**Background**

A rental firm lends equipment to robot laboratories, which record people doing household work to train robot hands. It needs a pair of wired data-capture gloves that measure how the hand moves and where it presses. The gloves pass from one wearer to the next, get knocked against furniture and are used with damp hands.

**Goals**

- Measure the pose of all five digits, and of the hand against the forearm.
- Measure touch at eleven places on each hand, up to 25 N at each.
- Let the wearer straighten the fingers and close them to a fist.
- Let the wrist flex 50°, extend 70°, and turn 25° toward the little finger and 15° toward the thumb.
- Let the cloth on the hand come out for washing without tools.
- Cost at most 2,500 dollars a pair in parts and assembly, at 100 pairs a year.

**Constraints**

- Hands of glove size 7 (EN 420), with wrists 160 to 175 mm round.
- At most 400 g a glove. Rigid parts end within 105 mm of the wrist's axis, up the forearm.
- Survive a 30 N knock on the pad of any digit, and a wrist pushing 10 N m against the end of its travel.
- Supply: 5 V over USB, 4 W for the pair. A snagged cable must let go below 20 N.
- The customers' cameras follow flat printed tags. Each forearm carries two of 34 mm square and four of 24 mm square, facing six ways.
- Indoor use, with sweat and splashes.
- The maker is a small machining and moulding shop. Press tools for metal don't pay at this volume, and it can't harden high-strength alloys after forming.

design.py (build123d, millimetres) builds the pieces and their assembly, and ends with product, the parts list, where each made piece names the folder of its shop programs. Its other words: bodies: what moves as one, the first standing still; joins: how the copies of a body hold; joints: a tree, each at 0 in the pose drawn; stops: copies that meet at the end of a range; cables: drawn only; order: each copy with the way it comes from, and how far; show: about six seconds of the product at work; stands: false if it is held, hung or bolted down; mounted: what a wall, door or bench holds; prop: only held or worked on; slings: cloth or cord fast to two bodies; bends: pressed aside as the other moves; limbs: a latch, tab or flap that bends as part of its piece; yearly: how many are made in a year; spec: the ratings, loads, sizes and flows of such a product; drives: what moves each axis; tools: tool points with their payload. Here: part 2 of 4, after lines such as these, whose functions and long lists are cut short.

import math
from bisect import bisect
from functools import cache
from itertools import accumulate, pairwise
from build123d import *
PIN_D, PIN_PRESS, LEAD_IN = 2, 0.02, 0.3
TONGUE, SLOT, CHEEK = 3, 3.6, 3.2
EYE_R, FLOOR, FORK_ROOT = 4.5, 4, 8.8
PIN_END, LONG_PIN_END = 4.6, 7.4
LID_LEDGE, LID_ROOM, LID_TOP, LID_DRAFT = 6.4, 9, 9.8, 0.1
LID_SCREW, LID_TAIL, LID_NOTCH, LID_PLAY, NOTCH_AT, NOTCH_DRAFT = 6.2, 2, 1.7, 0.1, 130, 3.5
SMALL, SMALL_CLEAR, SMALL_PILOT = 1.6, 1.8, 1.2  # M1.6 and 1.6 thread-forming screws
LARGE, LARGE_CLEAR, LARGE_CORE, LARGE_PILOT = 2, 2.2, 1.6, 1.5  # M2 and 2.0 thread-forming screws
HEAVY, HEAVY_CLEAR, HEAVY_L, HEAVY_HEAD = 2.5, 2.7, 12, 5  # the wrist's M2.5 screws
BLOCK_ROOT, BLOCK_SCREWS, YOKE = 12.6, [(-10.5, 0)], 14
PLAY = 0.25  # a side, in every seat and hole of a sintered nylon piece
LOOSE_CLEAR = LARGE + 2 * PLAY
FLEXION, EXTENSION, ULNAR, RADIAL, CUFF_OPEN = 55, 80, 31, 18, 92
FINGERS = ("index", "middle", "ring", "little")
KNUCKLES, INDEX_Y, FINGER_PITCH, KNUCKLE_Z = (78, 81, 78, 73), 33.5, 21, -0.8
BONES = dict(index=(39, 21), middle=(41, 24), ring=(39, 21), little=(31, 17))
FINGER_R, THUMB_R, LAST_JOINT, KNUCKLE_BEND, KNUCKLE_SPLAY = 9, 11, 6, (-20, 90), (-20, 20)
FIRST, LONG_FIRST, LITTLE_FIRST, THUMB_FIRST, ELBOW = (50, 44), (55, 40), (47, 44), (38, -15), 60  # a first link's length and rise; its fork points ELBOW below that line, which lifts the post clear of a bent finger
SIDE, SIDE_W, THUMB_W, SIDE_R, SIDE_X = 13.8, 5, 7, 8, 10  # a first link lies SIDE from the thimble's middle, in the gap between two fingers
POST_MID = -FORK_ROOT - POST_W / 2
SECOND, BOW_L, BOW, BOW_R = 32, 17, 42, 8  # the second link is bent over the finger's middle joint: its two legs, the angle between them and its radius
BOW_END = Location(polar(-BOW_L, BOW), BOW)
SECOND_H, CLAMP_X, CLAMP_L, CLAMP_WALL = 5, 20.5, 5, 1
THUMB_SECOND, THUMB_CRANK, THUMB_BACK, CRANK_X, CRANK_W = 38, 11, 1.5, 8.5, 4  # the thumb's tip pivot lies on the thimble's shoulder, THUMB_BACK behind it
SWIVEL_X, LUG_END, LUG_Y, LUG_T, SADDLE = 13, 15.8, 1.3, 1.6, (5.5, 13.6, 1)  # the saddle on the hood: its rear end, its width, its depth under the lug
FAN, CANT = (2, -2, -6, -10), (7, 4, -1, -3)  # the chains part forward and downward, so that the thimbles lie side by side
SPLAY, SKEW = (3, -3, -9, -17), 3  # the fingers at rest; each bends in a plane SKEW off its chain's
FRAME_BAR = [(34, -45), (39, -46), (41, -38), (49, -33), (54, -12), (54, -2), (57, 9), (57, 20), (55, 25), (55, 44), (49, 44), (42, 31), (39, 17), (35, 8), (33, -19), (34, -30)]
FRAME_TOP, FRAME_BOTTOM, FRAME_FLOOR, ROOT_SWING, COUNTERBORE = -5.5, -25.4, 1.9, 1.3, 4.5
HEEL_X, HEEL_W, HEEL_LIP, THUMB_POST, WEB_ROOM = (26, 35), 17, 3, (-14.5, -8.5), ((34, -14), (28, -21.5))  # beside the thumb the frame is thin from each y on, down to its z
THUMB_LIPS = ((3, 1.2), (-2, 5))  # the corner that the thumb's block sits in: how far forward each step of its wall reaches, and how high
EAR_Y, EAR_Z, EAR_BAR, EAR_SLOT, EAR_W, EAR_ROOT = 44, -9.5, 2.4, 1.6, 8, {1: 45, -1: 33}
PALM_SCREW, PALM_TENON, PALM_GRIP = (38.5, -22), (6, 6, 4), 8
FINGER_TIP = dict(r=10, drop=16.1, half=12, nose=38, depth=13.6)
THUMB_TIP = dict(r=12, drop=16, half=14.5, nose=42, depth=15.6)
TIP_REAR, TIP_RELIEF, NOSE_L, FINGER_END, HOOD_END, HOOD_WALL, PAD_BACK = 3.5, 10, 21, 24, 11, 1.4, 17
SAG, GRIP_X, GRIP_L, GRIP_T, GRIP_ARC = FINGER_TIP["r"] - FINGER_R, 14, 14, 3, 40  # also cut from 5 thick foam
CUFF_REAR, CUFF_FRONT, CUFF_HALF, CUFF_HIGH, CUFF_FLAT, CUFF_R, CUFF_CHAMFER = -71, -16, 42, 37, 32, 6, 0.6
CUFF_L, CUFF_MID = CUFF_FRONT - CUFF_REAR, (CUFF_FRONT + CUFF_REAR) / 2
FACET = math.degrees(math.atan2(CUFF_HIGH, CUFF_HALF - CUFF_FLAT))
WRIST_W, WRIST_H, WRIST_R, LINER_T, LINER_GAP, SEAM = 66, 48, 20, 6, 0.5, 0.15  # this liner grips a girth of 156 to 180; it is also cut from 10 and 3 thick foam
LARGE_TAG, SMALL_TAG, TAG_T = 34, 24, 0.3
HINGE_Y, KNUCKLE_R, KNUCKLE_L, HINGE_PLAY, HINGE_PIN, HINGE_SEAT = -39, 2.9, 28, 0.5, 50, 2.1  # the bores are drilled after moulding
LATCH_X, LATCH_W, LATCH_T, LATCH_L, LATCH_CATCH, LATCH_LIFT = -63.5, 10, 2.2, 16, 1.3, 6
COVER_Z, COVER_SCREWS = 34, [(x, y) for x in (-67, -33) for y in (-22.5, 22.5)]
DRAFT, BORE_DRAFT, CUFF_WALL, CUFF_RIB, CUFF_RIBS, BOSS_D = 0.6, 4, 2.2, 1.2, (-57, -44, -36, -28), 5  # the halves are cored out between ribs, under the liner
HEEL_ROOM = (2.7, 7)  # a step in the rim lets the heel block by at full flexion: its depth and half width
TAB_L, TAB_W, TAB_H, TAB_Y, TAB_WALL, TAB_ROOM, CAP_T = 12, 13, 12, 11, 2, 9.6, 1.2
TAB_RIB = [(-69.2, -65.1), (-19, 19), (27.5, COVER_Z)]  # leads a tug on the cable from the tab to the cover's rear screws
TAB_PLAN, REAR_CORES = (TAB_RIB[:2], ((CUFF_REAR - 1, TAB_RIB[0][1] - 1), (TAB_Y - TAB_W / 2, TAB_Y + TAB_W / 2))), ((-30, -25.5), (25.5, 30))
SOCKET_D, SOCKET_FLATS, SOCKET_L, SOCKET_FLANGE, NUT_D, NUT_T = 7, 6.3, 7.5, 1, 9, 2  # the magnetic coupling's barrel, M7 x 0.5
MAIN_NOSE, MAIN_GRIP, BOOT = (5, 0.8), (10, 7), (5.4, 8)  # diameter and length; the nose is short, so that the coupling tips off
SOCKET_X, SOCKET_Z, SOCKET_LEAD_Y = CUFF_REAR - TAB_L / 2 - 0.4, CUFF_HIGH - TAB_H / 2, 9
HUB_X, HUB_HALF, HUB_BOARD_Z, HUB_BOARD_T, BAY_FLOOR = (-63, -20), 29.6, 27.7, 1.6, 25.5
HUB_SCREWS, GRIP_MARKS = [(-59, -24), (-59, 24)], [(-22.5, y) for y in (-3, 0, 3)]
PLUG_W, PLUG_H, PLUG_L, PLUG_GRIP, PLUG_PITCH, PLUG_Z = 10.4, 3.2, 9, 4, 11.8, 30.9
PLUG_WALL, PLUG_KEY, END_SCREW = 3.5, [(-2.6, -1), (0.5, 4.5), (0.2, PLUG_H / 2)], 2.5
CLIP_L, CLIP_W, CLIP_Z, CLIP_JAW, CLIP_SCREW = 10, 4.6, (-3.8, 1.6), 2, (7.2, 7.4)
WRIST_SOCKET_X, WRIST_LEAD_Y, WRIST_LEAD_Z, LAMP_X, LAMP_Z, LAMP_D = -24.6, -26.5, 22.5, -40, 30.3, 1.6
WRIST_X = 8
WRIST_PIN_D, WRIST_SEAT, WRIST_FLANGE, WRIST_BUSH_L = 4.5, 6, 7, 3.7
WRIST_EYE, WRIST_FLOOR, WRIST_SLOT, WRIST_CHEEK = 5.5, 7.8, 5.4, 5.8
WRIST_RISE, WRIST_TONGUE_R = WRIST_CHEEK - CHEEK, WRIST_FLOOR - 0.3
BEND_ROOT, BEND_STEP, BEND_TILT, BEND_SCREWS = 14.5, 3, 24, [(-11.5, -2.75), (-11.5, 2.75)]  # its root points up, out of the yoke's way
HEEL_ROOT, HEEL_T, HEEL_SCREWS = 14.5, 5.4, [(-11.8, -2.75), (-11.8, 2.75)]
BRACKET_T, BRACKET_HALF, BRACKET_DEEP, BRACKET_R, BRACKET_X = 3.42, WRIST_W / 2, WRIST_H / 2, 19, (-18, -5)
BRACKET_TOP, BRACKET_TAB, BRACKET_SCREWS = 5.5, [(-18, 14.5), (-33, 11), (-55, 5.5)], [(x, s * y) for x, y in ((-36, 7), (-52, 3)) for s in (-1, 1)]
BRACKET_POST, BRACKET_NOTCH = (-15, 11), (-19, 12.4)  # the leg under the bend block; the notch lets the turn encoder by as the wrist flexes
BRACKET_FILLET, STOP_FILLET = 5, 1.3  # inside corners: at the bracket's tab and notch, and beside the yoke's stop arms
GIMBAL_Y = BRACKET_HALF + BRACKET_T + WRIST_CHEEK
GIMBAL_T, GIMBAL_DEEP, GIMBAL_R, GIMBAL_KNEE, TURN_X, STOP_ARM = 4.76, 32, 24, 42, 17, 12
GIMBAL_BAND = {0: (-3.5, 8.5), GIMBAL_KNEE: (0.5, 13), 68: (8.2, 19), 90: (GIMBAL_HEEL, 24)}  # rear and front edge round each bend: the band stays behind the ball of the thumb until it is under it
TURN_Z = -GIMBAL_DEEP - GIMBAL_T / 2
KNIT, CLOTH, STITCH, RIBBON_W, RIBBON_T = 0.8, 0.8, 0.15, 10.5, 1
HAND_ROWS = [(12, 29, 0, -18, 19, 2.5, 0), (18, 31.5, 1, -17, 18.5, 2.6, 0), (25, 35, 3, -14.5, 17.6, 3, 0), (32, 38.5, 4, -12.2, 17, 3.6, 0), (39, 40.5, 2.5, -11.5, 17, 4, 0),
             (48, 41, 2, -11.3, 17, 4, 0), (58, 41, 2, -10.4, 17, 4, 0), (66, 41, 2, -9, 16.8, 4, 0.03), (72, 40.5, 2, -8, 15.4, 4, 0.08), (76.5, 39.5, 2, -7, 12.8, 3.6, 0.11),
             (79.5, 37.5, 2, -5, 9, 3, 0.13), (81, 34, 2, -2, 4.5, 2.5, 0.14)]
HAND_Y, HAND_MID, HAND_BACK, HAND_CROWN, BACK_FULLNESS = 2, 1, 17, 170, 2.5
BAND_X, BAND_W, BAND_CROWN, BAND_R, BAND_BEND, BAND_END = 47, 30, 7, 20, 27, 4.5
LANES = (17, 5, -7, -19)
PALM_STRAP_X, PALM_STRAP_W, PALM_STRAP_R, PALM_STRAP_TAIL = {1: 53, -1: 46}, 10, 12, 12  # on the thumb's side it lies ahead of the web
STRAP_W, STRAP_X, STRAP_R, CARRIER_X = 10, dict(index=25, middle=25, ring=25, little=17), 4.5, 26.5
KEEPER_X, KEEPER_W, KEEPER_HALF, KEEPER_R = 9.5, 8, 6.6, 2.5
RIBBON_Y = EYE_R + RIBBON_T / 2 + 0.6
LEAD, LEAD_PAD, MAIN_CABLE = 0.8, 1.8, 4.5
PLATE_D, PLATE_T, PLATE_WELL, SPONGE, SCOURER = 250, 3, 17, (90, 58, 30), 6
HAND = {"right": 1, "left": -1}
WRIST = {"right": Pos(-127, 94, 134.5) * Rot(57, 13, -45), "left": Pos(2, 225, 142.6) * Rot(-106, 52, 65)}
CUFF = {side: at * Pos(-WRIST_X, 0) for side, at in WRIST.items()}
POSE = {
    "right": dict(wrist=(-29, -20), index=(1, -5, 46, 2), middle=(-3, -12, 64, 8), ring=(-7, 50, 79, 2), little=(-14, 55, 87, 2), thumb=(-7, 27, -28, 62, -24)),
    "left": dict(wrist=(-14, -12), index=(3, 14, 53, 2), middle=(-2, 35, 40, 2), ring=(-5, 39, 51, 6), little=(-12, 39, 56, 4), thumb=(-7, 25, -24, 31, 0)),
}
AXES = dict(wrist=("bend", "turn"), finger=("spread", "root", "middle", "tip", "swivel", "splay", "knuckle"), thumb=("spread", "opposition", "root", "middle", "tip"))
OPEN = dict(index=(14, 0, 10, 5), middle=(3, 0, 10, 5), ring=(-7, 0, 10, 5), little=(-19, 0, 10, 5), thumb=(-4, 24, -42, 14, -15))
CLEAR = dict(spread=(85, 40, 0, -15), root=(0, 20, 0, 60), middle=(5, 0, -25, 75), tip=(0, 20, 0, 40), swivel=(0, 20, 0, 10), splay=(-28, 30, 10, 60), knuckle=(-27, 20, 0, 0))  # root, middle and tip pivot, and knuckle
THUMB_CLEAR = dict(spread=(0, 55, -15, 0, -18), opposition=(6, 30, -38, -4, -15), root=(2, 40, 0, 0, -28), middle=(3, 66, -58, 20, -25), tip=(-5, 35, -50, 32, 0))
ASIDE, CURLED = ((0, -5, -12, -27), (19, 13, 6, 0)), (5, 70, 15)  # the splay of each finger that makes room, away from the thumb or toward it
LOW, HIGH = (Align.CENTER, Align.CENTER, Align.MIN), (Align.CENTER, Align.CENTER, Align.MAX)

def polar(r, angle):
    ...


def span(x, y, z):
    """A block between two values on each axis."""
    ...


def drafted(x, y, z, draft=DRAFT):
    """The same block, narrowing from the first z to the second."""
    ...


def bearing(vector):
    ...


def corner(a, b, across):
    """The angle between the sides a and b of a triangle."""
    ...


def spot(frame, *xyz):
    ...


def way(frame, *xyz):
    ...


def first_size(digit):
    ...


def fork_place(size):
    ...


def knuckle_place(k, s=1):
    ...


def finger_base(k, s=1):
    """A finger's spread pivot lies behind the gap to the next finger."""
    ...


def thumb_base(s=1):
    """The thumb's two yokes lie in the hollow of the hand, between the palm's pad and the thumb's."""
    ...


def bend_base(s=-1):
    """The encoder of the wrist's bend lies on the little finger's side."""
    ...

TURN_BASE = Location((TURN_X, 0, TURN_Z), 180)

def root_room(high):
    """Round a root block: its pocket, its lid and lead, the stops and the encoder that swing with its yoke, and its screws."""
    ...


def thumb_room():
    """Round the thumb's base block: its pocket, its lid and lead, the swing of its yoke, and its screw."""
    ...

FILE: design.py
@cache
def make_palm_frame_right():
    """Follows the palm. Each of the six blocks is bedded in epoxy in a pocket, the carrier of the palm's pads is screwed under it, and an ear at each end takes a palm strap.."""
    heel_seat = TURN_Z + WRIST_CHEEK
    with BuildPart() as part:
        with BuildSketch(Plane.XY.offset(FRAME_BOTTOM)):
            Polygon(*FRAME_BAR, align=None)
        extrude(amount=FRAME_TOP - FRAME_BOTTOM)
        add([span((0, KNUCKLES[0]), (y, 2 * EAR_Y), (FRAME_BOTTOM, z)) for y, z in WEB_ROOM], mode=Mode.SUBTRACT)
        for s, x in PALM_STRAP_X.items():
            ear, out, half, root = Plane((x, HAND_Y + s * EAR_Y, EAR_Z)), CLOTH / 2 + EAR_BAR, PALM_STRAP_W / 2 + EAR_BAR, EAR_ROOT[s] - x
            with BuildSketch(ear) as plan:
                Polygon(*[(u, s * (out - v)) for u, v in ((root, EAR_W), (half, EAR_W), (half, 0), (-half, 0), (root, EAR_W / 2))][::s], align=None)
                fillet(plan.vertices().group_by(Axis.X)[-1], 2)
            extrude(amount=FRAME_TOP - EAR_Z)
            with BuildSketch(ear):
                with Locations((0, s * (CLOTH - EAR_SLOT) / 2)):
                    RectangleRounded(PALM_STRAP_W + 1, EAR_SLOT, 0.4)
            extrude(amount=FRAME_TOP - EAR_Z, mode=Mode.SUBTRACT)
        with BuildSketch(Plane((sum(HEEL_X) / 2, 0, heel_seat - HEEL_LIP))):
            RectangleRounded(HEEL_X[1] - HEEL_X[0], HEEL_W, 2)
        extrude(amount=FRAME_TOP - heel_seat + HEEL_LIP)
        add([thumb_base() * span(THUMB_POST, (-EYE_R - 2, front), (-LID_TOP, high - CHEEK)) for front, high in THUMB_LIPS])
        add(hand_form(), mode=Mode.SUBTRACT)
        add([finger_base(k) * root_room(LID_TOP + CHEEK if k < 3 else PIN_END + 2 * PLAY) for k in range(4)], mode=Mode.SUBTRACT)  # an ear stands on the last one's roof
        with Locations((*PALM_SCREW, FRAME_BOTTOM)):
            Box(*(size + 2 * PLAY for size in PALM_TENON), align=LOW, mode=Mode.SUBTRACT)
        with Locations((*PALM_SCREW, FRAME_BOTTOM + PALM_GRIP)):
            Cylinder(LOOSE_CLEAR / 2, PALM_GRIP, align=HIGH, mode=Mode.SUBTRACT)
            Cylinder(COUNTERBORE / 2, -FRAME_BOTTOM, align=LOW, mode=Mode.SUBTRACT)
        add(TURN_BASE * span((TURN_X - HEEL_X[1], 0), (-WRIST_EYE - PLAY, WRIST_EYE + PLAY), (-WRIST_CHEEK, WRIST_CHEEK)), mode=Mode.SUBTRACT)
        with Locations(*[TURN_BASE * Pos(x, y, WRIST_CHEEK - HEEL_T + HEAVY_L) for x, y in HEEL_SCREWS]):
            Cylinder(HEAVY / 2 + PLAY, HEAVY_L, align=HIGH, mode=Mode.SUBTRACT)
            Cylinder(HEAVY_HEAD / 2 + 2 * PLAY, HEAVY_L, align=LOW, mode=Mode.SUBTRACT)
            Box(HEAVY_HEAD, HEAVY_HEAD + 4 * PLAY, HEAVY_L, align=(Align.MIN, Align.CENTER, Align.MIN), mode=Mode.SUBTRACT)  # the counterbores are open to the rear
        add(thumb_base() * thumb_room(), mode=Mode.SUBTRACT)
    return part.part


def make_palm_frame_left():
    return mirror(make_palm_frame_right(), Plane.XZ)


def channel(half, deep, r, t, top):
    """The section of a U with walls of thickness t, inside half wide and deep below z = 0."""
    with BuildSketch(Plane.YZ) as section:
        for grow, mode in ((t, Mode.ADD), (0, Mode.SUBTRACT)):
            RectangleRounded(2 * (half + grow), 2 * (deep + grow), r + grow, mode=mode)
        with Locations((0, top)):
            Rectangle(4 * half, 2 * deep, align=(Align.CENTER, Align.MIN), mode=Mode.SUBTRACT)
    return section.sketch


def bracket_ear():
    """The leg that carries the plain wrist pin, in x and z."""
    with BuildSketch() as ear:
        Polygon((BRACKET_X[0], BRACKET_R - BRACKET_DEEP), (BRACKET_X[1], BRACKET_R - BRACKET_DEEP), polar(EYE_R, -80), polar(EYE_R, 80), (BRACKET_X[1], BRACKET_TOP), (BRACKET_X[0], BRACKET_TOP), align=None)
        Circle(EYE_R)
    return ear.sketch


def bracket_tab(play=0):
    with BuildSketch() as tab:
        Polygon(*[(x - play, s * (y + play)) for s in (1, -1) for x, y in BRACKET_TAB[::s]], align=None)
    return tab.sketch


def corners_at(sketch, *points):
    return [sketch.vertices().sort_by_distance(Vector(point))[0] for point in points]


def bracket_plan():
    """The band and its tab, seen from above."""
    x, y = BRACKET_TAB[0]
    with BuildSketch() as plan:
        with Locations((BRACKET_X[0], 0)):
            Rectangle(BRACKET_X[1] - BRACKET_X[0], 2 * GIMBAL_Y, align=(Align.MIN, Align.CENTER))
        add(bracket_tab())
        fillet(corners_at(plan, (x, y), (x, -y)), BRACKET_FILLET)
        RectangleRounded(-2 * BRACKET_NOTCH[0], BRACKET_NOTCH[1], BRACKET_FILLET, mode=Mode.SUBTRACT)
    return plan.sketch


def make_wrist_bracket_left():
    with BuildPart() as part:
        extrude(channel(BRACKET_HALF, BRACKET_DEEP, BRACKET_R, BRACKET_T, BRACKET_TOP), amount=-BRACKET_TAB[-1][0], dir=(-1, 0, 0))
        extrude(bracket_plan(), amount=2 * BRACKET_DEEP, both=True, mode=Mode.INTERSECT)
        extrude(Plane.XZ.offset(BRACKET_HALF) * bracket_ear(), amount=BRACKET_T, dir=(0, -1, 0))
        add(span((BRACKET_POST[0], BRACKET_X[1]), (BRACKET_HALF, BRACKET_HALF + BRACKET_T), (0, BRACKET_POST[1])))
        with Locations(*BRACKET_SCREWS):
            Hole(LARGE_CLEAR / 2)
        with Locations(*[bend_base() * Pos(x, y, -WRIST_CHEEK) for x, y in BEND_SCREWS], Location((0, -BRACKET_HALF, 0), (90, 0, 0))):
            Cylinder(HEAVY / 2, 3 * BRACKET_T, mode=Mode.SUBTRACT)
    return part.part


def make_wrist_bracket_right():
    return mirror(make_wrist_bracket_left(), Plane.XZ)


GIMBAL_HALF, GIMBAL_LEG = GIMBAL_Y - GIMBAL_T / 2, GIMBAL_DEEP - GIMBAL_R
GIMBAL_FLAT = GIMBAL_HALF - GIMBAL_R


def stop_arm(turn):
    """Beside a wrist's fork whose root points along +x: an arm of the tongue, whose end lands on the fork's flank after that turn."""
    clear = WRIST_EYE + 0.3
    corners = ((math.sqrt(WRIST_TONGUE_R ** 2 - clear ** 2), clear), (STOP_ARM - 3.3, clear), (STOP_ARM - 3, WRIST_EYE), (STOP_ARM, WRIST_EYE), (STOP_ARM, WRIST_EYE + 3))
    return [Vector(p).rotate(Axis.Z, turn) for p in corners]


def gimbal_legs():
    """The tongue and the plain eye at the ends of the wrist yoke, in x and depth. At full extension the tongue's arm lands on the back of its block."""
    rear, front = ((x, GIMBAL_LEG) for x in GIMBAL_BAND[0])
    with BuildSketch() as plain:
        Polygon((WRIST_EYE, 0), front, rear, polar(WRIST_EYE, 150), align=None)
        Circle(WRIST_EYE)
    arm = [(-p.X, -p.Y) for p in stop_arm(EXTENSION + BEND_TILT)]
    with BuildSketch() as keyed:
        add(plain.sketch)
        Polygon((0, 0), (0, -WRIST_EYE), *arm, (WRIST_EYE + 5, 1), front, align=None)
        fillet(corners_at(keyed, arm[0]), STOP_FILLET)
    return keyed.sketch, plain.sketch


def gimbal_floor():
    """The flat of the wrist yoke under the wrist, which is the tongue of the turn axis. An arm on each side meets the flank of the block."""
    sides = [[*((TURN_X + p.X, side * p.Y) for p in stop_arm(RADIAL if side < 0 else ULNAR)), *((x, side * GIMBAL_FLAT) for x in GIMBAL_BAND[90][::-1])] for side in (1, -1)]
    with BuildSketch() as floor:
        with BuildLine():
            Polyline(*sides[0], *sides[1][::-1])
            ThreePointArc(sides[1][0], (TURN_X + WRIST_TONGUE_R, 0), sides[0][0])
        make_face()
        fillet(corners_at(floor, sides[0][0], sides[1][0], sides[0][-3]), STOP_FILLET)
    return floor.sketch


def gimbal_bend(side, start, end):
    """A stretch of a curved quarter of the wrist yoke, between two angles."""
    ribs = []
    for k in range(5):
        angle, rear, front = (a + (b - a) * k / 4 for a, b in zip((start, *GIMBAL_BAND[start]), (end, *GIMBAL_BAND[end])))
        inner, outer = (Vector(0, side * (GIMBAL_FLAT + p.X), -GIMBAL_LEG - p.Y) for p in (polar(GIMBAL_R, angle), polar(GIMBAL_R + GIMBAL_T, angle)))
        ribs.append(Wire.make_polygon([p + Vector(x, 0, 0) for p, x in ((inner, rear), (inner, front), (outer, front), (outer, rear))]))
    return Solid.make_loft(ribs)


def make_wrist_yoke_left():
    with BuildPart() as part:
        extrude(Pos(0, 0, -GIMBAL_DEEP) * gimbal_floor(), amount=GIMBAL_T, dir=(0, 0, -1))
        for side, leg, hole in zip((1, -1), gimbal_legs(), (WRIST_PIN_D - PIN_PRESS, WRIST_SEAT)):
            extrude(Plane((0, side * GIMBAL_HALF, 0), (1, 0, 0), (0, 1, 0)) * leg, amount=GIMBAL_T, dir=(0, side, 0))
            add([gimbal_bend(side, *angles) for angles in pairwise(GIMBAL_BAND)])
            with Locations(Location((0, side * GIMBAL_Y, 0), (90, 0, 0))):
                Cylinder(hole / 2, 2 * GIMBAL_T, mode=Mode.SUBTRACT)
        with Locations((TURN_X, 0)):
            Hole((WRIST_PIN_D - PIN_PRESS) / 2)
    return part.part


def make_wrist_yoke_right():
    return mirror(make_wrist_yoke_left(), Plane.XZ)


# ---------------------------------------------------------------- Cuff

def facet(side, up):
    """Middle of a face of the cuff, z outward: side 0 is the broad face above or below."""
    if not side:
        return Pos(CUFF_MID, 0, up * CUFF_HIGH) * Rot(90 - 90 * up, 0, 0)
    return Pos(CUFF_MID, side * (CUFF_HALF + CUFF_FLAT + 0.6) / 2, up * (CUFF_HIGH - 2.22) / 2) * Rot(-side * (90 - up * (90 - FACET)), 0, 0)


def cuff_length():
    """The two end faces draw from the seam."""
    with BuildPart() as room:
        with BuildSketch(Plane.XZ):
            with Locations((CUFF_MID, 0)):
                Trapezoid(CUFF_L, CUFF_HIGH + 1, 90 - DRAFT, align=(Align.CENTER, Align.MIN))
            mirror(about=Plane.XZ)
        extrude(amount=CUFF_HALF + 1, both=True)
    return room.part


def rim_edges(half):
    rear, *_, front = half.faces().sort_by(Axis.X)
    return [e for e in rear.edges() + front.edges() if abs(e.center().Z) > 1]


@cache
def cuff_block(up):
    """The outer form of the half above (1) or below the seam."""
    with BuildPart() as block:
        with BuildSketch(Plane.YZ.offset(CUFF_REAR)) as section:
            Polygon((CUFF_HALF, 0), (CUFF_FLAT, CUFF_HIGH), (-CUFF_FLAT, CUFF_HIGH), (-CUFF_HALF, 0), (-CUFF_FLAT, -CUFF_HIGH), (CUFF_FLAT, -CUFF_HIGH), align=None)
            fillet([v for v in section.vertices() if abs(v.Y) > 1], CUFF_R)
        extrude(amount=CUFF_L)
        add(cuff_length(), mode=Mode.INTERSECT)
        split(bisect_by=Plane((0, 0, up * SEAM), z_dir=(0, 0, up)))
        chamfer(rim_edges(block.part), CUFF_CHAMFER)
    return block.part


@cache
def cuff_half(up):
    lean = math.radians(BORE_DRAFT)
    wide = WRIST_W / 2 - WRIST_R + WRIST_R / math.cos(lean) + (WRIST_H / 2 - WRIST_R) * math.tan(lean)
    with BuildPart() as half:
        add(cuff_block(up))
        with BuildSketch(Plane.YZ) as opening:
            Trapezoid(2 * wide, WRIST_H / 2, 90 - BORE_DRAFT, rotation=90 - 90 * up, align=(Align.CENTER, Align.MIN))
            fillet([v for v in opening.vertices() if abs(v.Y) > 1], WRIST_R)
        extrude(amount=CUFF_REAR, mode=Mode.SUBTRACT)
        chamfer([e for e in rim_edges(half.part) if abs(e.center().Y) < wide and abs(e.center().Z) < BAY_FLOOR], CUFF_CHAMFER)
        for side in (-1, 0, 1):
            tag, run_out = (SMALL_TAG if side else LARGE_TAG) + 2 * PLAY, 1.2 * abs(side)  # on a flank the tag's seat runs out along the draw
            with BuildSketch(Plane(facet(side, up) * Plane.YZ.location)):
                Polygon((-tag / 2, -TAG_T), (tag / 2, -TAG_T), (tag / 2 + 2 * run_out, TAG_T), (-tag / 2 - 2 * run_out, TAG_T), align=None)
            extrude(amount=tag / 2, both=True, mode=Mode.SUBTRACT)
    return half.part


def cuff_cells(up, high):
    """The hollows between the ribs of a half. They keep inside the hinge's knuckle, and the first one inside the latch."""
    walls = (CUFF_REAR + CUFF_WALL - CUFF_RIB / 2, *CUFF_RIBS, CUFF_FRONT - CUFF_WALL + CUFF_RIB / 2)
    with BuildPart() as cells:
        for rear, front in pairwise(walls):
            across = (HINGE_Y + KNUCKLE_R + 0.1, CUFF_HALF - (LATCH_T + CUFF_WALL) * (rear < LATCH_X))
            add(drafted((rear + CUFF_RIB / 2, front - CUFF_RIB / 2), across, (0, up * high)))
        with BuildSketch(Plane.YZ):
            Trapezoid(2 * (CUFF_HALF - CUFF_WALL), CUFF_HIGH, FACET, rotation=90 - 90 * up, align=(Align.CENTER, Align.MIN))
        extrude(amount=CUFF_REAR, mode=Mode.INTERSECT)
        if up > 0:
            fillet(cells.edges().filter_by(Axis.X).group_by(Axis.Z)[-1], CUFF_R - CUFF_WALL)
        else:  # this half carries the wrist bracket, so its ribs have no sharp roots
            chamfer([edge for edge in cells.edges() if edge.center().Z < -1], CUFF_CHAMFER)
    return cells.part


def knuckle(r, length, x=CUFF_MID):
    return Solid.make_cylinder(r, length, Plane((x - length / 2, HINGE_Y, 0), z_dir=(1, 0, 0)))


def knuckle_room(length, x=CUFF_MID):
    """Clears the other half's knuckle; it is squared off on the inside, so that no feather edge is left."""
    return knuckle(KNUCKLE_R + HINGE_PLAY, length, x) + span((x - length / 2, x + length / 2), (HINGE_Y, HINGE_Y + KNUCKLE_R + HINGE_PLAY), (-KNUCKLE_R, KNUCKLE_R))


def cuff_top_moulding():
    outer, latch, pull = CUFF_L - KNUCKLE_L, CUFF_HALF - LATCH_T, LATCH_L + 4
    sunk = lambda x, y, floor: drafted(x, y, (floor, COVER_Z), -DRAFT)
    with BuildPart() as tongue:  # snap latch
        add(drafted((LATCH_X - LATCH_W / 2, LATCH_X + LATCH_W / 2), (CUFF_FLAT, CUFF_HALF - 0.1), (SEAM, -pull)))
        with BuildSketch(Plane.YZ):
            Polygon((latch, SEAM), (latch, -LATCH_L - 0.2), (latch - 0.3 - LATCH_CATCH, -LATCH_L - 0.2), (latch, -pull), (CUFF_HALF, -pull), (CUFF_HALF, SEAM), align=None)
        extrude(amount=CUFF_REAR, mode=Mode.INTERSECT)
    with BuildPart() as part:
        add(cuff_half(1))
        split(bisect_by=Plane.XY.offset(COVER_Z), keep=Keep.BOTTOM)
        add(cuff_cells(1, WRIST_H / 2 - 0.5), mode=Mode.SUBTRACT)
        add([knuckle(KNUCKLE_R, KNUCKLE_L), tongue.part])
        add([knuckle_room(outer / 2, CUFF_MID + s * (KNUCKLE_L / 2 + outer / 4)) for s in (-1, 1)], mode=Mode.SUBTRACT)
        add(sunk((HUB_X[0] - 0.5, HUB_X[1] + 0.5), (-HUB_HALF - 0.4, HUB_HALF + 0.4), BAY_FLOOR), mode=Mode.SUBTRACT)
        with Locations(*[(x, y, BAY_FLOOR) for x, y in HUB_SCREWS + COVER_SCREWS[2:]]):
            Cylinder(BOSS_D / 2, HUB_BOARD_Z - BAY_FLOOR, align=LOW)
        with Locations(*[(x, y, COVER_Z) for x, y in HUB_SCREWS + COVER_SCREWS]):
            Cylinder(LARGE_PILOT / 2, 15, align=HIGH, mode=Mode.SUBTRACT)
        with Locations(*[(CUFF_FRONT, k * PLUG_PITCH) for k in range(-2, 3)]):
            add(sunk((-PLUG_L, 1), (-PLUG_W / 2 - LID_PLAY, PLUG_W / 2 + LID_PLAY), PLUG_Z - PLUG_H / 2), mode=Mode.SUBTRACT)
        with Locations((CUFF_FRONT - 7, -CUFF_FLAT - 2.4)):  # a small recess beside the tag
            add(sunk((-0.5, 0.5), (-1, 1), HUB_BOARD_Z - 1.5), mode=Mode.SUBTRACT)
        add(drafted((CUFF_FRONT - 10, CUFF_FRONT + 1), (WRIST_LEAD_Y - 1.1, WRIST_LEAD_Y + 1.1), (BAY_FLOOR, WRIST_H / 4), -NOTCH_DRAFT), mode=Mode.SUBTRACT)
        add(sunk((CUFF_REAR, HUB_X[0]), (SOCKET_LEAD_Y - 3.3, SOCKET_LEAD_Y + 3.3), HUB_BOARD_Z + 1), mode=Mode.SUBTRACT)
        add([sunk(*((low - PLAY, high + PLAY) for low, high in plan), TAB_RIB[2][0] - PLAY) for plan in (*TAB_PLAN, *((TAB_RIB[0], y) for y in REAR_CORES))], mode=Mode.SUBTRACT)
    return part.part


def make_cuff_top():
    with BuildPart() as part:
        add(cuff_top_moulding())
        add(knuckle(HINGE_SEAT / 2, CUFF_L), mode=Mode.SUBTRACT)
        with Locations(Location((LAMP_X, -CUFF_FLAT, LAMP_Z), (90, 0, 0))):  # window of the status lamp
            Cylinder(LAMP_D / 2, 8, mode=Mode.SUBTRACT)
    return part.part


def heel_room():
    deep, half = HEEL_ROOM
    return drafted((CUFF_FRONT - deep, CUFF_FRONT + 1), (-half, half), (-BRACKET_DEEP - BRACKET_T, -CUFF_HIGH), -DRAFT)

def cuff_bottom_moulding():
    latch, seat, floor = CUFF_HALF - LATCH_T - 0.1, -BRACKET_DEEP - BRACKET_T, CUFF_WALL - CUFF_HIGH
    notch, (deep, half) = (LATCH_X - LATCH_W / 2 - 0.3, LATCH_X + LATCH_W / 2 + 0.3), HEEL_ROOM
    with BuildPart() as cheeks:  # one on each side keeps sleeves off the latch's tip
        with BuildSketch(Plane.YZ):
            Polygon((CUFF_HALF - 1, -SEAM), (CUFF_FLAT + 1, -LATCH_L - 13), (CUFF_HALF - 0.4, -LATCH_L - 5), (CUFF_HALF - 0.1, -SEAM), align=None)
        extrude(amount=CUFF_REAR)
        add(drafted((notch[0] - 1.5, notch[1] + 1.5), (0, CUFF_HALF + 1), (0, -CUFF_HIGH)), mode=Mode.INTERSECT)
        add(drafted(notch, (0, CUFF_HALF + 1), (0, -CUFF_HIGH), -DRAFT), mode=Mode.SUBTRACT)
    with BuildPart() as part:
        add(cuff_half(-1))
        add(drafted(notch, (latch - 1, CUFF_HALF + 1), (0, -LATCH_L), -DRAFT), mode=Mode.SUBTRACT)
        add([cheeks.part, drafted((notch[0] - 0.7, notch[1] + 0.7), (latch - 4, latch), (-SEAM, -LATCH_L))])
        add(cuff_cells(-1, -floor), mode=Mode.SUBTRACT)
        add(drafted((CUFF_REAR + 1, CUFF_FRONT - 1), (-CUFF_RIB / 2, CUFF_RIB / 2), (-BRACKET_DEEP, floor), -DRAFT))
        add(drafted((CUFF_FRONT - deep - CUFF_WALL, CUFF_FRONT - 1), (-half - CUFF_WALL, half + CUFF_WALL), (seat, floor), -DRAFT))
        with Locations(*[(WRIST_X + x, y, seat) for x, y in BRACKET_SCREWS]):
            Cone(BOSS_D / 2 + 0.1, BOSS_D / 2, seat - floor, align=HIGH)
            Cylinder(LARGE_PILOT / 2, seat - floor, align=HIGH, mode=Mode.SUBTRACT)
        add(knuckle(KNUCKLE_R, CUFF_L - 1.4))
        add(knuckle_room(KNUCKLE_L + HINGE_PLAY), mode=Mode.SUBTRACT)
        extrude(Pos(WRIST_X, 0, seat) * bracket_tab(PLAY), amount=2 * BRACKET_T, dir=(0, 0, 1), taper=-DRAFT, mode=Mode.SUBTRACT)
        add(heel_room(), mode=Mode.SUBTRACT)
        with Locations(*[(x, y, -CUFF_HIGH) for x, y in GRIP_MARKS]):
            Box(5, 1, 0.8, mode=Mode.SUBTRACT)
    return part.part


def make_cuff_bottom():
    with BuildPart() as part:
        add(cuff_bottom_moulding())
        add(knuckle(HINGE_SEAT / 2, CUFF_L), mode=Mode.SUBTRACT)  # the pin is bonded in
    return part.part


def make_cuff_cover():
    with BuildPart() as part:
        add(cuff_half(1))
        split(bisect_by=Plane.XY.offset(COVER_Z))
        with BuildPart() as tab:
            add(span((CUFF_REAR - TAB_L, CUFF_REAR - 0.2), (TAB_Y - TAB_W / 2, TAB_Y + TAB_W / 2), (CUFF_HIGH - TAB_H, CUFF_HIGH)))
            fillet(tab.edges().filter_by(Axis.Y).group_by(Axis.X)[0], 2)
        add([span(*plan, TAB_RIB[2]) for plan in TAB_PLAN])  # the tab runs on at its full width into a rib across the cuff
        with Locations(Location((SOCKET_X, TAB_Y + TAB_W / 2, SOCKET_Z), (-90, 0, 0))):
            add(socket_barrel(PLAY), mode=Mode.SUBTRACT)
            with Locations((0, 0, -TAB_WALL)):  # room for the ring nut, the tails and their wires
                Cylinder(TAB_ROOM / 2, TAB_W, align=HIGH, mode=Mode.SUBTRACT)
        with Locations(*[(CUFF_FRONT, k * PLUG_PITCH, PLUG_Z) for k in range(-2, 3)]):  # a tooth holds each plug down, and its key locks it in
            add([span((-PLUG_WALL, 0), (-PLUG_W / 2, PLUG_W / 2), (PLUG_H / 2, COVER_Z - PLUG_Z)), span(*PLUG_KEY)])
        with Locations(Location((SOCKET_X, SOCKET_LEAD_Y, SOCKET_Z), (0, 90, 0))):
            Cylinder(1.5, TAB_RIB[0][1] - SOCKET_X, align=LOW, mode=Mode.SUBTRACT)
        with Locations(*[(x, y, COVER_Z) for x, y in COVER_SCREWS[2:]]):  # these two posts also clamp the hub board
            Cylinder(2.4, COVER_Z - HUB_BOARD_Z - HUB_BOARD_T, align=HIGH)
        with Locations(*[(x, y, CUFF_HIGH) for x, y in COVER_SCREWS]):
            CounterBoreHole(LOOSE_CLEAR / 2, COUNTERBORE / 2, 1.4)
        with Locations(*[(CUFF_FRONT, s * (LARGE_TAG / 2 + 1.2), CUFF_HIGH) for s in (-1, 1)]):
            Box(21, 0.6, 0.6, mode=Mode.SUBTRACT)
    return part.part


def make_hub_board():
    with BuildPart() as part:
        with BuildSketch():
            with Locations((sum(HUB_X) / 2, 0)):
                RectangleRounded(HUB_X[1] - HUB_X[0], 2 * HUB_HALF, 1)
            with Locations(*HUB_SCREWS, *COVER_SCREWS[2:]):
                Circle(LARGE_CLEAR / 2, mode=Mode.SUBTRACT)
        extrude(amount=HUB_BOARD_T)
    return part.part


LINER_W = CUFF_L - 4


def make_liner():
    with BuildPart() as part:
        extrude(channel(WRIST_W / 2 - LINER_T, WRIST_H / 2 - LINER_T, WRIST_R - LINER_T, LINER_T, -LINER_GAP), amount=LINER_W / 2, both=True)
    return part.part


def make_tag(size):
    with BuildPart() as part:
        Box(size, size, TAG_T, align=LOW)
    return part.part


def make_hinge_pin():
    with BuildPart() as part:
        Cylinder(PIN_D / 2, HINGE_PIN, align=LOW)
        chamfer(part.edges().filter_by(GeomType.CIRCLE), 0.2)
    return part.part


def socket_barrel(play=0):
    with BuildPart() as barrel:
        Cylinder(SOCKET_D / 2 + play, SOCKET_L, align=HIGH)
        Box(2 * SOCKET_D, SOCKET_FLATS + play, SOCKET_L, align=HIGH, mode=Mode.INTERSECT)
    return barrel.part


def make_socket():
    """The cuff's half of the magnetic coupling: a threaded barrel with two flats, a magnetic flange in front and four solder tails behind."""
    with BuildPart() as part:
        add(socket_barrel())
        with Locations((0, 0, SOCKET_FLANGE)):
            Cylinder(MAIN_GRIP[0] / 2, SOCKET_FLANGE, align=HIGH)
            Cylinder(MAIN_NOSE[0] / 2, MAIN_NOSE[1], align=HIGH, mode=Mode.SUBTRACT)
        with Locations((0, 0, -SOCKET_L)), PolarLocations(1, 4):
            Cylinder(0.25, 2, align=HIGH)
    return part.part


def make_ring_nut():
    with BuildPart() as part:
        Cylinder(NUT_D / 2, NUT_T, align=HIGH)
        Hole(SOCKET_D / 2)
        with Locations((0, 0, -NUT_T)):
            Box(NUT_D, 1, 1.2, mode=Mode.SUBTRACT)
    return part.part


def make_tab_cap():
    with BuildPart() as part:
        Cylinder(TAB_ROOM / 2 - 0.05, CAP_T, align=LOW)
        Cylinder(2.2, 1.5, align=HIGH)
        chamfer(part.edges().sort_by(Axis.Z)[0], 0.5)
    return part.part


def make_main_plug():
    with BuildPart() as part:
        Cylinder(MAIN_NOSE[0] / 2, MAIN_NOSE[1], align=HIGH)
        Cylinder(MAIN_GRIP[0] / 2, MAIN_GRIP[1], align=LOW)
    return part.part


def make_plug_boot():
    with BuildPart() as part:
        Cone(MAIN_GRIP[0] / 2 + 0.3, BOOT[0] / 2, BOOT[1], align=LOW)
        Hole(MAIN_CABLE / 2)
    return part.part


def plug_body():
    """Its nose points along -x; the ribbon leaves the grip at x = PLUG_GRIP."""
    with BuildPart() as part:
        add(span((PLUG_GRIP - PLUG_L, 0), (-PLUG_W / 2, PLUG_W / 2), (-PLUG_H / 2, PLUG_H / 2)))
        add(span((0, PLUG_GRIP), (-PLUG_W / 2 - 0.5, PLUG_W / 2 + 0.5), (-PLUG_H / 2, PLUG_H / 2 + 0.5)))
        chamfer(part.edges().filter_by(Axis.Y).group_by(Axis.X)[-1], 0.8)
    return part.part


def make_ribbon_plug():
    """The key of the cuff's cover lies in its notch, so it stays in until the cover is unscrewed."""
    with BuildPart() as part:
        add(plug_body())
        add(span(*((low - PLAY, high + PLAY) for low, high in PLUG_KEY)), mode=Mode.SUBTRACT)
    return part.part


def make_ribbon_clip():
    """Bonded to the flank of the thumb's plug. Its screw pinches the ribbon's outer edge, which the thumb tugs sideways."""
    flank, slit = PLUG_W / 2 + 0.5, RIBBON_T / 2 - 0.1
    with BuildPart() as part:
        add(span((0.5, CLIP_L), (flank, flank + CLIP_W), CLIP_Z))
        fillet(part.edges().filter_by(Axis.Z).group_by(Axis.Y)[-1], 1)
        add(span((PLUG_GRIP + PLAY, CLIP_L), (flank - CLIP_JAW, flank), (-CLIP_Z[1], CLIP_Z[1])))
        add(span((0, CLIP_L), (0, flank + CLIP_W - 1.2), (-slit, slit)), mode=Mode.SUBTRACT)
        with Locations(CLIP_SCREW):
            Hole(SMALL_PILOT / 2)
            Cylinder(SMALL_CLEAR / 2 + 0.1, CLIP_Z[1], align=LOW, mode=Mode.SUBTRACT)
    return part.part


def make_ribbon_end():
    """The hole for the clamp's screw lies off the middle, so it fits one way up only."""
    with BuildPart() as part:
        add(plug_body())
        with Locations((-CLAMP_L / 2, -END_SCREW)):
            Hole(SMALL_PILOT / 2)
    return part.part


# ---------------------------------------------------------------- Frames of the pose

def first_bone(k, splay, bend, s=1):
    """It bends and splays about the wearer's knuckle, which stays in its place in the palm."""
    plane = FAN[k] + SKEW
    return knuckle_place(k, s) * Rot(0, 0, s * plane) * Rot(s * (CANT[k] + SKEW), bend, s * (splay - plane))


@cache
def link_angles(digit, splay, knuckle, middle, last):
    """The angles of a chain's spread, root, middle and tip pivot and of its swivel, when the finger in it splays and bends its three joints so."""
    k, (near, far), (first, rise) = FINGERS.index(digit), BONES[digit], first_size(digit)
    end = finger_base(k).inverse() * first_bone(k, splay, knuckle) * Pos(near, 0) * Rot(0, middle, 0) * Pos(far, 0) * Rot(0, last, 0) * Pos(SWIVEL_X - LAST_JOINT, 0)
    spread = bearing(end.position) - math.degrees(math.asin(SIDE / math.hypot(end.position.X, end.position.Y)))
    end = Pos(-YOKE, 0) * Rot(-90, 0, -spread) * end
    along, bent = way(end, 1), knuckle + middle + last
    whole = bent - bearing(along.rotate(Axis.Z, bent))
    pivot_at = Vector(end.position.X, end.position.Y) + Vector(-SWIVEL_X, FINGER_TIP["drop"] + SAG).rotate(Axis.Z, -whole)
    second = Vector(SECOND, 0) - BOW_END.position
    root = rise - bearing(pivot_at) - corner(first, pivot_at.length, second.length)
    elbow = 180 - corner(first, second.length, pivot_at.length) - rise + bearing(second)
    return spread, root, elbow, whole - root - elbow, -math.degrees(math.asin(along.Z))


@cache
def frames(side):
    """Where each link of one glove stands, by digit and name."""
    s, pose, f = HAND[side], POSE[side], {}
    f["cuff"], f["gimbal"] = CUFF[side], WRIST[side] * Rot(0, pose["wrist"][0], 0)
    hand = f["hand"] = f["gimbal"] * Pos(TURN_X, 0) * Rot(0, 0, s * pose["wrist"][1]) * Pos(-TURN_X, 0)
    for k, digit in enumerate(FINGERS):
        (spread, root, middle, tip, swivel), size = link_angles(digit, *pose[digit]), first_size(digit)
        f[digit, "knuckle"] = hand * first_bone(k, *pose[digit][:2], s) * Rot(90, 0, 0)
        yoke = f[digit, "yoke"] = hand * finger_base(k, s) * Rot(0, 0, s * spread)
        first = f[digit, "first"] = yoke * Pos(YOKE, s * SIDE) * Rot(90, 0, -root)
        f[digit, "eye"] = first * fork_place(size)
        second = f[digit, "second"] = first * Location(polar(*size), -middle) * Pos(-BOW_END.position)
        end = f[digit, "tip"] = second * Pos(SECOND, 0) * Rot(0, 0, -tip)
        f[digit, "cap"] = end * Pos(SWIVEL_X, -FINGER_TIP["drop"]) * Rot(-90, 0, s * swivel) * Pos(-SWIVEL_X, 0)
    spread, opposition, root, middle, tip = pose["thumb"]
    base = f["thumb", "base"] = hand * thumb_base(s) * Rot(0, 0, spread)
    yoke = f["thumb", "yoke"] = base * Pos(YOKE, 0) * Rot(-s * 90, 0, -opposition)
    first = f["thumb", "first"] = yoke * Pos(YOKE, 0) * Rot(-s * 90, 0, -root)
    eye = f["thumb", "eye"] = first * Pos(0, 0, s * SIDE) * fork_place(THUMB_FIRST)
    second = f["thumb", "second"] = eye * Rot(0, 0, -middle)
    end = f["thumb", "tip"] = second * Pos(THUMB_SECOND, 0) * Rot(0, 0, -tip)
    f["thumb", "cap"] = end * Pos(THUMB_BACK, -THUMB_TIP["drop"]) * Rot(-90, 0, 0)
    return f


def tip_size(digit):
    return THUMB_TIP if digit == "thumb" else FINGER_TIP


def in_hand(side, key):
    f = frames(side)
    return f["hand"].inverse() * f[key]


# ---------------------------------------------------------------- Textiles, as they stand on the hand

def hand_section(row, s=1, inset=0, back=BACK_FULLNESS):
    x, half, y, low, high, below, slant = row
    points = []
    for k in range(28):
        u, v, _ = polar(1, k * 360 / 28)
        n = back if v > 0 else below
        r = (abs(u) ** n + abs(v) ** n) ** (-1 / n)
        across = (half - inset) * r * u
        points.append(Vector(x + slant * across, s * (y + across), HAND_MID + (abs((high if v > 0 else low) - HAND_MID) - inset) * r * v))
    return Wire([Edge.make_spline(points, periodic=True)])


@cache
def hand_form(s=1, inset=0):
    rows = [(HAND_ROWS[0][0] - inset, *HAND_ROWS[0][1:]), *HAND_ROWS[1:-2], *((x - inset * 0.8, *rest) for x, *rest in HAND_ROWS[-2:])]
    return Solid.make_loft([hand_section(row, s, inset) for row in rows])


THENAR_WAY, THUMB_KNUCKLE = [(25, 17, 1), (28, 29, -12)], dict(right=(30, 42, -25), left=(36, 49, -28))


def digit_line(side, digit, stretch):
    """The axis of a digit: its "root" stretch from inside the hand to the ring strap or the thumb's ball, a finger's "middle" one from there to the thimble, and the "tip" one to the round end."""
    cap = in_hand(side, (digit, "cap"))
    last = [spot(cap, x, 0, -SAG) for x in (LAST_JOINT, FINGER_END)]
    if digit == "thumb":
        root, ball, knuckle = (Vector(x, HAND[side] * y, z) for x, y, z in (*THENAR_WAY, THUMB_KNUCKLE[side]))
        seam, bend = 0.6 * ball + 0.4 * knuckle, THUMB_R + 2
        corners = dict(root=(root, ball, seam), tip=(seam, knuckle, *last))
    else:
        knuckle, bend = in_hand(side, (digit, "knuckle")), FINGER_R + 0.6
        strap, joint = (spot(knuckle, x) for x in (STRAP_X[digit], BONES[digit][0]))
        seam = last[0] + (joint - last[0]).normalized() * LAST_JOINT
        corners = dict(root=(spot(knuckle * Rot(0, 0, POSE[side][digit][1]), -12, 1.5), spot(knuckle, 0), strap), middle=(strap, joint, seam), tip=(seam, *last))
    with BuildLine(mode=Mode.PRIVATE) as line:
        FilletPolyline(*corners[stretch], radius=bend)
    return Wire(line.edges()), THUMB_R if digit == "thumb" else FINGER_R


def make_sleeve(side, digit, stretch="tip"):
    line, r = digit_line(side, digit, stretch)
    with BuildPart() as part:
        with BuildSketch(Plane(line @ 0, z_dir=line % 0)):
            Circle(r)
            Circle(r - KNIT, mode=Mode.SUBTRACT)
        sweep(path=line)
        if stretch == "tip":
            add(Plane(line @ 1, z_dir=line % 1) * (Solid.make_sphere(r, angle1=0) - Solid.make_sphere(r - KNIT)))
    return part.part


def make_glove(side):
    roots = [digit_line(side, digit, "root") for digit in (*FINGERS, "thumb")]
    with BuildPart() as part:
        add(hand_form(HAND[side]))
        add(hand_form(HAND[side], KNIT), mode=Mode.SUBTRACT)
        add([Solid.sweep(Face(Wire.make_circle(r - STITCH, Plane(line @ 0, z_dir=line % 0))), line) for line, r in roots], mode=Mode.SUBTRACT)
    return max(part.solids(), key=lambda solid: solid.volume)


def make_wrist_knit(side):
    s, cuff, (bend, turn) = HAND[side], in_hand(side, "cuff"), POSE[side]["wrist"]
    worn = (0, 28, 0, -19.5, 19.5, 2.6, 0)
    bent = cuff * Pos(WRIST_X, 0) * Rot(0, bend / 2, 0) * Pos(TURN_X, 0) * Rot(0, 0, s * turn / 2) * Pos(-TURN_X, 0)
    with BuildPart() as part:
        for inset, mode in ((0, Mode.ADD), (KNIT, Mode.SUBTRACT)):
            sections = [hand_section(worn, s, inset).moved(cuff * Pos(x, 0)) for x in (CUFF_FRONT - 18, CUFF_FRONT - 9, CUFF_FRONT)]
            sections += [hand_section((-3, 27.5, 0, -19.5, 19.5, 2.5, 0), s, inset).moved(bent), hand_section(HAND_ROWS[0], s, inset)]
            add(Solid.make_loft(sections), mode=mode)
    return part.part


def line_end(line):
    """Where a strip's underside ends, and its heading there."""
    at, heading = Vector(), 0
    for stretch in line:
        length, angle = (2 * polar(stretch[0], stretch[1] / 2).Y, stretch[1]) if isinstance(stretch, tuple) else (stretch, 0)
        at, heading = at + polar(length, heading - angle / 2), heading - angle
    return at, heading


def make_strip(line, width, thickness=CLOTH, both=True):
    """Its underside starts level at the origin and follows a line, to one side or both: lengths of flats, and inner radius and angle of each bend."""
    with BuildPart() as part:
        with BuildSketch(Plane.YZ):
            with BuildLine():
                ends = []
                for lift in (0, thickness):
                    at, heading = Vector(0, lift), 0
                    for stretch in line:
                        if isinstance(stretch, tuple):
                            r, angle = stretch
                            at, heading = JernArc(at, polar(1, heading), r + (lift if angle > 0 else thickness - lift), -angle) @ 1, heading - angle
                        else:
                            at = PolarLine(at, stretch, heading) @ 1
                    ends.append(at)
                Line(*ends)
                Line((0, 0), (0, thickness))
            make_face()
            if both:
                mirror(about=Plane.YZ)
        extrude(amount=width / 2, both=True)
    return part.part


def band_line():
    return [0.5, (HAND_CROWN + RIBBON_T, BAND_CROWN), 1.5, (BAND_R, BAND_BEND), BAND_END]


def make_back_band():
    return make_strip(band_line(), BAND_W)


def palm_strap_line():
    """From an end of the back band down through an ear of the palm frame, and up again."""
    end, heading = line_end(band_line())
    slope, turn = polar(1, heading), Vector(PALM_STRAP_R, 0) - polar(PALM_STRAP_R, 90 + heading)
    run = (EAR_Y - CLOTH / 2 - end.X - turn.X) / slope.X
    fall = HAND_BACK + RIBBON_T + end.Y + run * slope.Y + turn.Y - EAR_Z
    return [STITCH + run, (PALM_STRAP_R, 90 + heading), fall, (EAR_BAR / 2, -180), PALM_STRAP_TAIL]


def make_palm_strap():
    """Two of them and the back band go round the hand, and draw the frame against the palm."""
    return make_strip(palm_strap_line(), PALM_STRAP_W, both=False)


def ring_line():
    return [FINGER_R - STRAP_R, (STRAP_R, 90), FINGER_R + RIBBON_T - STRAP_R, (FINGER_R, 85), 0.5]


def make_ring_strap():
    """An elastic ring round the finger and its ribbon; its ends are bonded side by side under the finger."""
    return make_strip(ring_line(), STRAP_W)


KEEPER_H, KEEPER_GAP = SECOND_H / 2 + RIBBON_Y + RIBBON_T / 2, 0.4


def make_keeper():
    """A loop that holds the ribbon down on the second link; its ends meet under the link."""
    with BuildPart() as part:
        with BuildSketch(Plane.YZ):
            RectangleRounded(2 * (KEEPER_HALF + CLOTH), KEEPER_H + 2 * CLOTH, KEEPER_R + CLOTH)
            RectangleRounded(2 * KEEPER_HALF, KEEPER_H, KEEPER_R, mode=Mode.SUBTRACT)
            Rectangle(KEEPER_GAP, KEEPER_H, align=(Align.CENTER, Align.MAX), mode=Mode.SUBTRACT)
        extrude(amount=KEEPER_W / 2, both=True)
    return part.part


def lane(s, x, y):
    """A point of a ribbon that lies on the back of the hand, y from its middle, and the ribbon's normal there."""
    out = polar(1, 90 - math.degrees(y / HAND_CROWN))
    r = HAND_CROWN + RIBBON_T / 2
    return Vector(x, s * (HAND_Y + r * out.X), HAND_BACK - HAND_CROWN + r * out.Y), Vector(0, s * out.X, out.Y)


# Slack of the ribbons, which lets the wrist flex and the cuff swing open: points and normals in the right hand's frame
LOOPS = {
    "index": [((6, 9, 36), (-0.7, 0, 1)), ((16, 11.5, 43), (0, 0.1, 1)), ((24, 14, 34), (1, 0.2, 0.3)), ((25.5, 17, 22), (1, 0.1, 0.5))],
    "middle": [((9, -3, 34.5), (-0.5, 0, 1)), ((18, -1, 39.5), (0, 0, 1)), ((25, 2, 32), (1, 0, 0.3)), ((26, 5, 22), (1, 0, 0.5))],
    "ring": [((17, -14, 34), (-0.1, 0, 1)), ((25, -12, 31), (1, 0.1, 0.6)), ((26.5, -7.5, 22), (1, 0, 0.3))],
    "little": [((17.5, -28.5, 32), (0.9, 0.2, 0.2)), ((19.5, -37, 26), (0.6, 0.1, 0.8)), ((19.5, -45, 20), (0.3, -0.9, 0.3)), ((17.5, -38.5, 14), (0.1, -0.5, -0.9)), ((20, -24.5, 18), (0.5, 0.8, -0.4))],
}
LEFT_LITTLE = [((6, -27.5, 36), (-0.7, -0.1, 1)), ((16, -26, 43.5), (0, -0.1, 1)), ((24, -24.5, 35), (1, -0.1, 0.3)), ((25, -20.5, 22), (1, -0.1, 0.5))]
THUMB_LOOPS = {
    "right": [((7.5, 20.5, 28.5), (-0.4, 0.6, 0.7)), ((12, 28, 25.5), (-0.6, 0, 0.8)), ((8.5, 36.5, 24), (-0.5, -0.7, 0.4)), ((-1, 42, 22), (-0.6, -0.6, 0.5)), ((-2.5, 49.5, 19), (-0.7, 0.7, 0.1)),
              ((5.5, 50.5, 14), (-0.5, 0.8, -0.2)), ((13.5, 43, 6), (-0.2, 0.9, -0.3)), ((17, 40, -5), (-0.6, 0.8, 0.2)), ((13, 46.5, -17.5), (-0.9, -0.2, 0.4))],
    "left": [((4, 23, 30), (0.1, 0, 1)), ((15, 29, 30.5), (0.1, 0.1, 1)), ((21.5, 34, 25), (0.7, 0.6, 0.3)), ((19, 37, 14), (0.2, 1, -0.1)), ((13, 39.5, 0), (-0.2, 1, 0.3)), ((10, 47, -15), (-0.7, 0.6, 0.4))],
}


def cuff_plug(side, digit):
    return Pos(CUFF_FRONT, HAND[side] * PLUG_PITCH * (2 - ("thumb", *FINGERS).index(digit)), PLUG_Z)


LINK_PLUG = Pos(CLAMP_X - CLAMP_L / 2, RIBBON_Y) * Rot(-90, 0, 180)


def ribbon_way(side, digit, stretch):
    """Point, normal and heading of a ribbon in the hand's frame: its "wrist" stretch ends under the band. There it forks: the "back" stretch ends under the ring strap, the "end" runs over the links to its plug."""
    s, plug, eye, second = HAND[side], in_hand(side, "cuff") * cuff_plug(side, digit), in_hand(side, (digit, "eye")), in_hand(side, (digit, "second"))
    free = lambda rows: [(Vector(x, s * y, z), Vector(u, s * v, w), None) for (x, y, z), (u, v, w) in rows]
    along = lambda link, *xs: [(spot(link, x, RIBBON_Y), way(link, 0, 1), way(link, 1)) for x in xs]
    start = [(spot(plug, x), way(plug, 0, 0, 1), way(plug, 1)) for x in (PLUG_GRIP - STITCH, CLIP_L if digit == "thumb" else PLUG_GRIP + 2.5)]
    end = along(second, 0 if digit == "thumb" else CLAMP_X / 2, spot(LINK_PLUG, PLUG_GRIP - STITCH).X)
    if digit == "thumb":
        return start + free(THUMB_LOOPS[side]) + along(eye, POST_MID - 1, -1) + end
    lying = lambda *xs: [(*lane(s, BAND_X + x * BAND_W, LANES[FINGERS.index(digit)]), Vector(1, 0, 0)) for x in xs]
    if stretch == "wrist":
        return start + free(LEFT_LITTLE if (side, digit) == ("left", "little") else LOOPS[digit]) + lying(-0.5, 0.4)
    strap = in_hand(side, (digit, "knuckle")) * Pos(STRAP_X[digit], FINGER_R + RIBBON_T / 2 - RIBBON_Y)
    if stretch == "back":
        return lying(0.4, 0.6) + along(strap, -STRAP_W / 2, STRAP_W / 2)
    parting = [(point + normal * (RIBBON_T - STITCH) - heading * STITCH, normal, heading) for point, normal, heading in lying(0.5, 0.6)]
    return parting + along(eye, POST_MID - 1, -1) + along(second * BOW_END, KEEPER_X - KEEPER_W / 2, KEEPER_X + KEEPER_W / 2) + end


def make_ribbon(side, digit, stretch="end"):
    points, normals, headings = zip(*ribbon_way(side, digit, stretch))
    headings = [heading or (points[i + 1] - points[i]).normalized() + (points[i] - points[i - 1]).normalized() for i, heading in enumerate(headings)]
    lines = [Edge.make_spline(list(points[i:i + 2]), headings[i:i + 2]) for i in range(len(points) - 1)]
    marks = [0, *accumulate(line.length for line in lines)]
    count, sections = round(marks[-1] / 2), []
    for run in (marks[-1] * k / count for k in range(count + 1)):
        i = min(bisect(marks, run), len(lines)) - 1
        t = min((run - marks[i]) / lines[i].length, 1)
        share = t * t * (3 - 2 * t)
        normal = normals[i].normalized() * (1 - share) + normals[i + 1].normalized() * math.copysign(share, normals[i].dot(normals[i + 1]))
        across = normal.cross(lines[i] % t)
        sections.append(Plane(lines[i] @ t, across if not sections or across.dot(sections[-1].x_dir) > 0 else -across, lines[i] % t))
    corners = [(x * RIBBON_W / 2, y * RIBBON_T / 2) for x, y in ((-1, -1), (1, -1), (1, 1), (-1, 1))]
    edges = [Edge.make_spline([plane.from_local_coords(at) for plane in sections], parameters=list(range(count + 1))) for at in corners]
    ends = [Face.make_rect(RIBBON_W, RIBBON_T, plane) for plane in (sections[0], sections[-1])]
    with BuildPart() as part:
        add(Solid(Shell([Face.make_surface_from_curves(a, b) for a, b in pairwise(edges + edges[:1])] + ends)))
    return part.part


# ---------------------------------------------------------------- What the gloves work on

def make_plate():
    top = [(0, -PLATE_WELL), (74, -PLATE_WELL), (86, -7.4), (PLATE_D / 2, 0)]
    with BuildPart() as part:
        with BuildSketch(Plane.XZ) as section:
            Polygon(*top[::-1], (0, -PLATE_WELL - PLATE_T), (61, -PLATE_WELL - PLATE_T), (62, -PLATE_WELL - 5), (66, -PLATE_WELL - 5), (67, -PLATE_WELL - PLATE_T), *[(r + 1.2, z - PLATE_T) for r, z in top[1:3]], (PLATE_D / 2, -PLATE_T), align=None)
            fillet([v for v in section.vertices() if 70 < v.X < 90], 12)
            fillet(section.vertices().group_by(Axis.X)[-1], 1.2)
        revolve()
    return part.part


def make_sponge_layer(thick):
    with BuildPart() as part:
        with BuildSketch():
            RectangleRounded(*SPONGE[:2], 4)
        extrude(amount=thick)
    return part.part


# ---------------------------------------------------------------- Where every copy sits, what holds it, and the order of assembly

PLACES, BODIES, JOINS, JOINTS, STOPS, LIMBS, SLINGS, BENDS, CABLES, ORDER, TOOLS, MOUNTED = {}, {"forearms": []}, [], [], [], [], [], [], [], [], [], []
LID_SCREWS, BLOCK_SCREW, SUNK_SCREW, WRIST_SCREW = "Screw M1.6x5", "Screw M2x5", "Countersunk screw M2x6", "Screw M2.5x12"  # set with thread locker
SHORT_SMALL_TAPPING, SMALL_TAPPING, LONG_SMALL_TAPPING = (f"Forming screw 1.6x{length}" for length in (5, 6, 7))
SHORT_TAPPING, TAPPING, LONG_TAPPING = (f"Forming screw 2x{length}" for length in (6, 10, 12))
IN_BRONZE, IN_WRIST = ("Root bush", "Root pin"), ("Wrist bush", "Gimbal pin", WRIST_RISE)


def listed(vector, digits=4):
    return [round(v, digits) for v in vector]


def put(name, place, body, joined=None, how="glue"):
    PLACES.setdefault(name, []).append(place)
    copy = f"{name}-{len(PLACES[name])}"
    BODIES.setdefault(body, []).append(copy)
    if joined:
        JOINS.append([copy, joined, how])
    return copy


def step(copies, frame=None, direction=(0, 0, 1), travel=250):
    """A step of the order: the copies come along a direction of the frame."""
    copies = copies if isinstance(copies, list) else [copies]
    return {"put": copies, "from": listed(way(frame, *direction)), "travel": travel} if frame else {"put": copies}


def group(name, steps):
    ORDER.append({"group": name, "steps": steps})
    return "@" + name


def screws(name, places, body):
    return step([put(name, place, body) for place in places], places[0])


def joint_angles(part, pose):
    return (*link_angles(part, *pose), *pose[:2]) if part in FINGERS else pose


def towards(side, **poses):
    """The joint values that take parts of a hand to a pose."""
    return {f"{side} {part} {joint}": round(new - old, 2) for part, pose in poses.items()
            for joint, new, old in zip(AXES.get(part, AXES["finger"]), joint_angles(part, pose), joint_angles(part, POSE[side][part]))}


def way_clear(name):
    """As in a real hand, a digit's axis has its whole range only with the hand open and its other joints bent to suit; a bent finger spreads under neighbours that are straight."""
    side, part, joint = name.split()
    poses = {} if part == "wrist" else dict(OPEN)
    if part in FINGERS:
        for k, digit in enumerate(FINGERS):
            apart = FINGERS.index(part) - k
            poses[digit] = (ASIDE[apart > 0][k] if apart else FAN[k] + 1, *OPEN[digit][1:])
    elif part == "thumb":
        poses[part] = THUMB_CLEAR[joint]
        poses["wrist"] = (-40, -30)
    elif name == "left wrist bend":
        poses = dict(wrist=(0, -29), **{digit: (splay, *CURLED) for digit, splay in zip(FINGERS, SPLAY)})
    elif joint == "bend":
        poses = dict(wrist=(0, -5))
    moves = towards(side, **poses)
    if part in FINGERS:
        now = dict(zip(AXES["finger"], joint_angles(part, POSE[side][part])))
        moves |= {f"{side} {part} {other}": round(angle - now[other], 2) for other, angle in zip(("root", "middle", "tip", "knuckle"), CLEAR[joint])}
    if part == "wrist" or name in ("right thumb opposition", "right thumb root", "right thumb middle") or side == "left" and joint in ("spread", "root"):
        moves |= towards("left" if side == "right" else "right", wrist=(-64, -24))
    return {other: value for other, value in moves.items() if value and other != name}


def axis(name, on, moves, frame, travel, angle, sense, between, upper=None, turns=1):
    """A hinge about z of the frame. Its value counts as the pose does; sense says whether the tongue's angle rises with it, turns whether tongue (1) or fork moves."""
    ends = sorted(round(sense * (end - angle), 2) for end in travel)
    JOINTS.append({"name": name, "type": "hinge", "on": on, "moves": moves, "at": listed(frame.position), "axis": listed(way(frame, 0, 0, sense * turns), 6), "range": ends, "after": way_clear(name),
                   "holds_by": "load",  # it turns freely, and what it measures moves and holds it: the wearer's hand
                   "lifted": True})
    STOPS.extend({"joint": name, "at": end, "between": pair} for end, pair in zip(ends, (between, upper or between)))
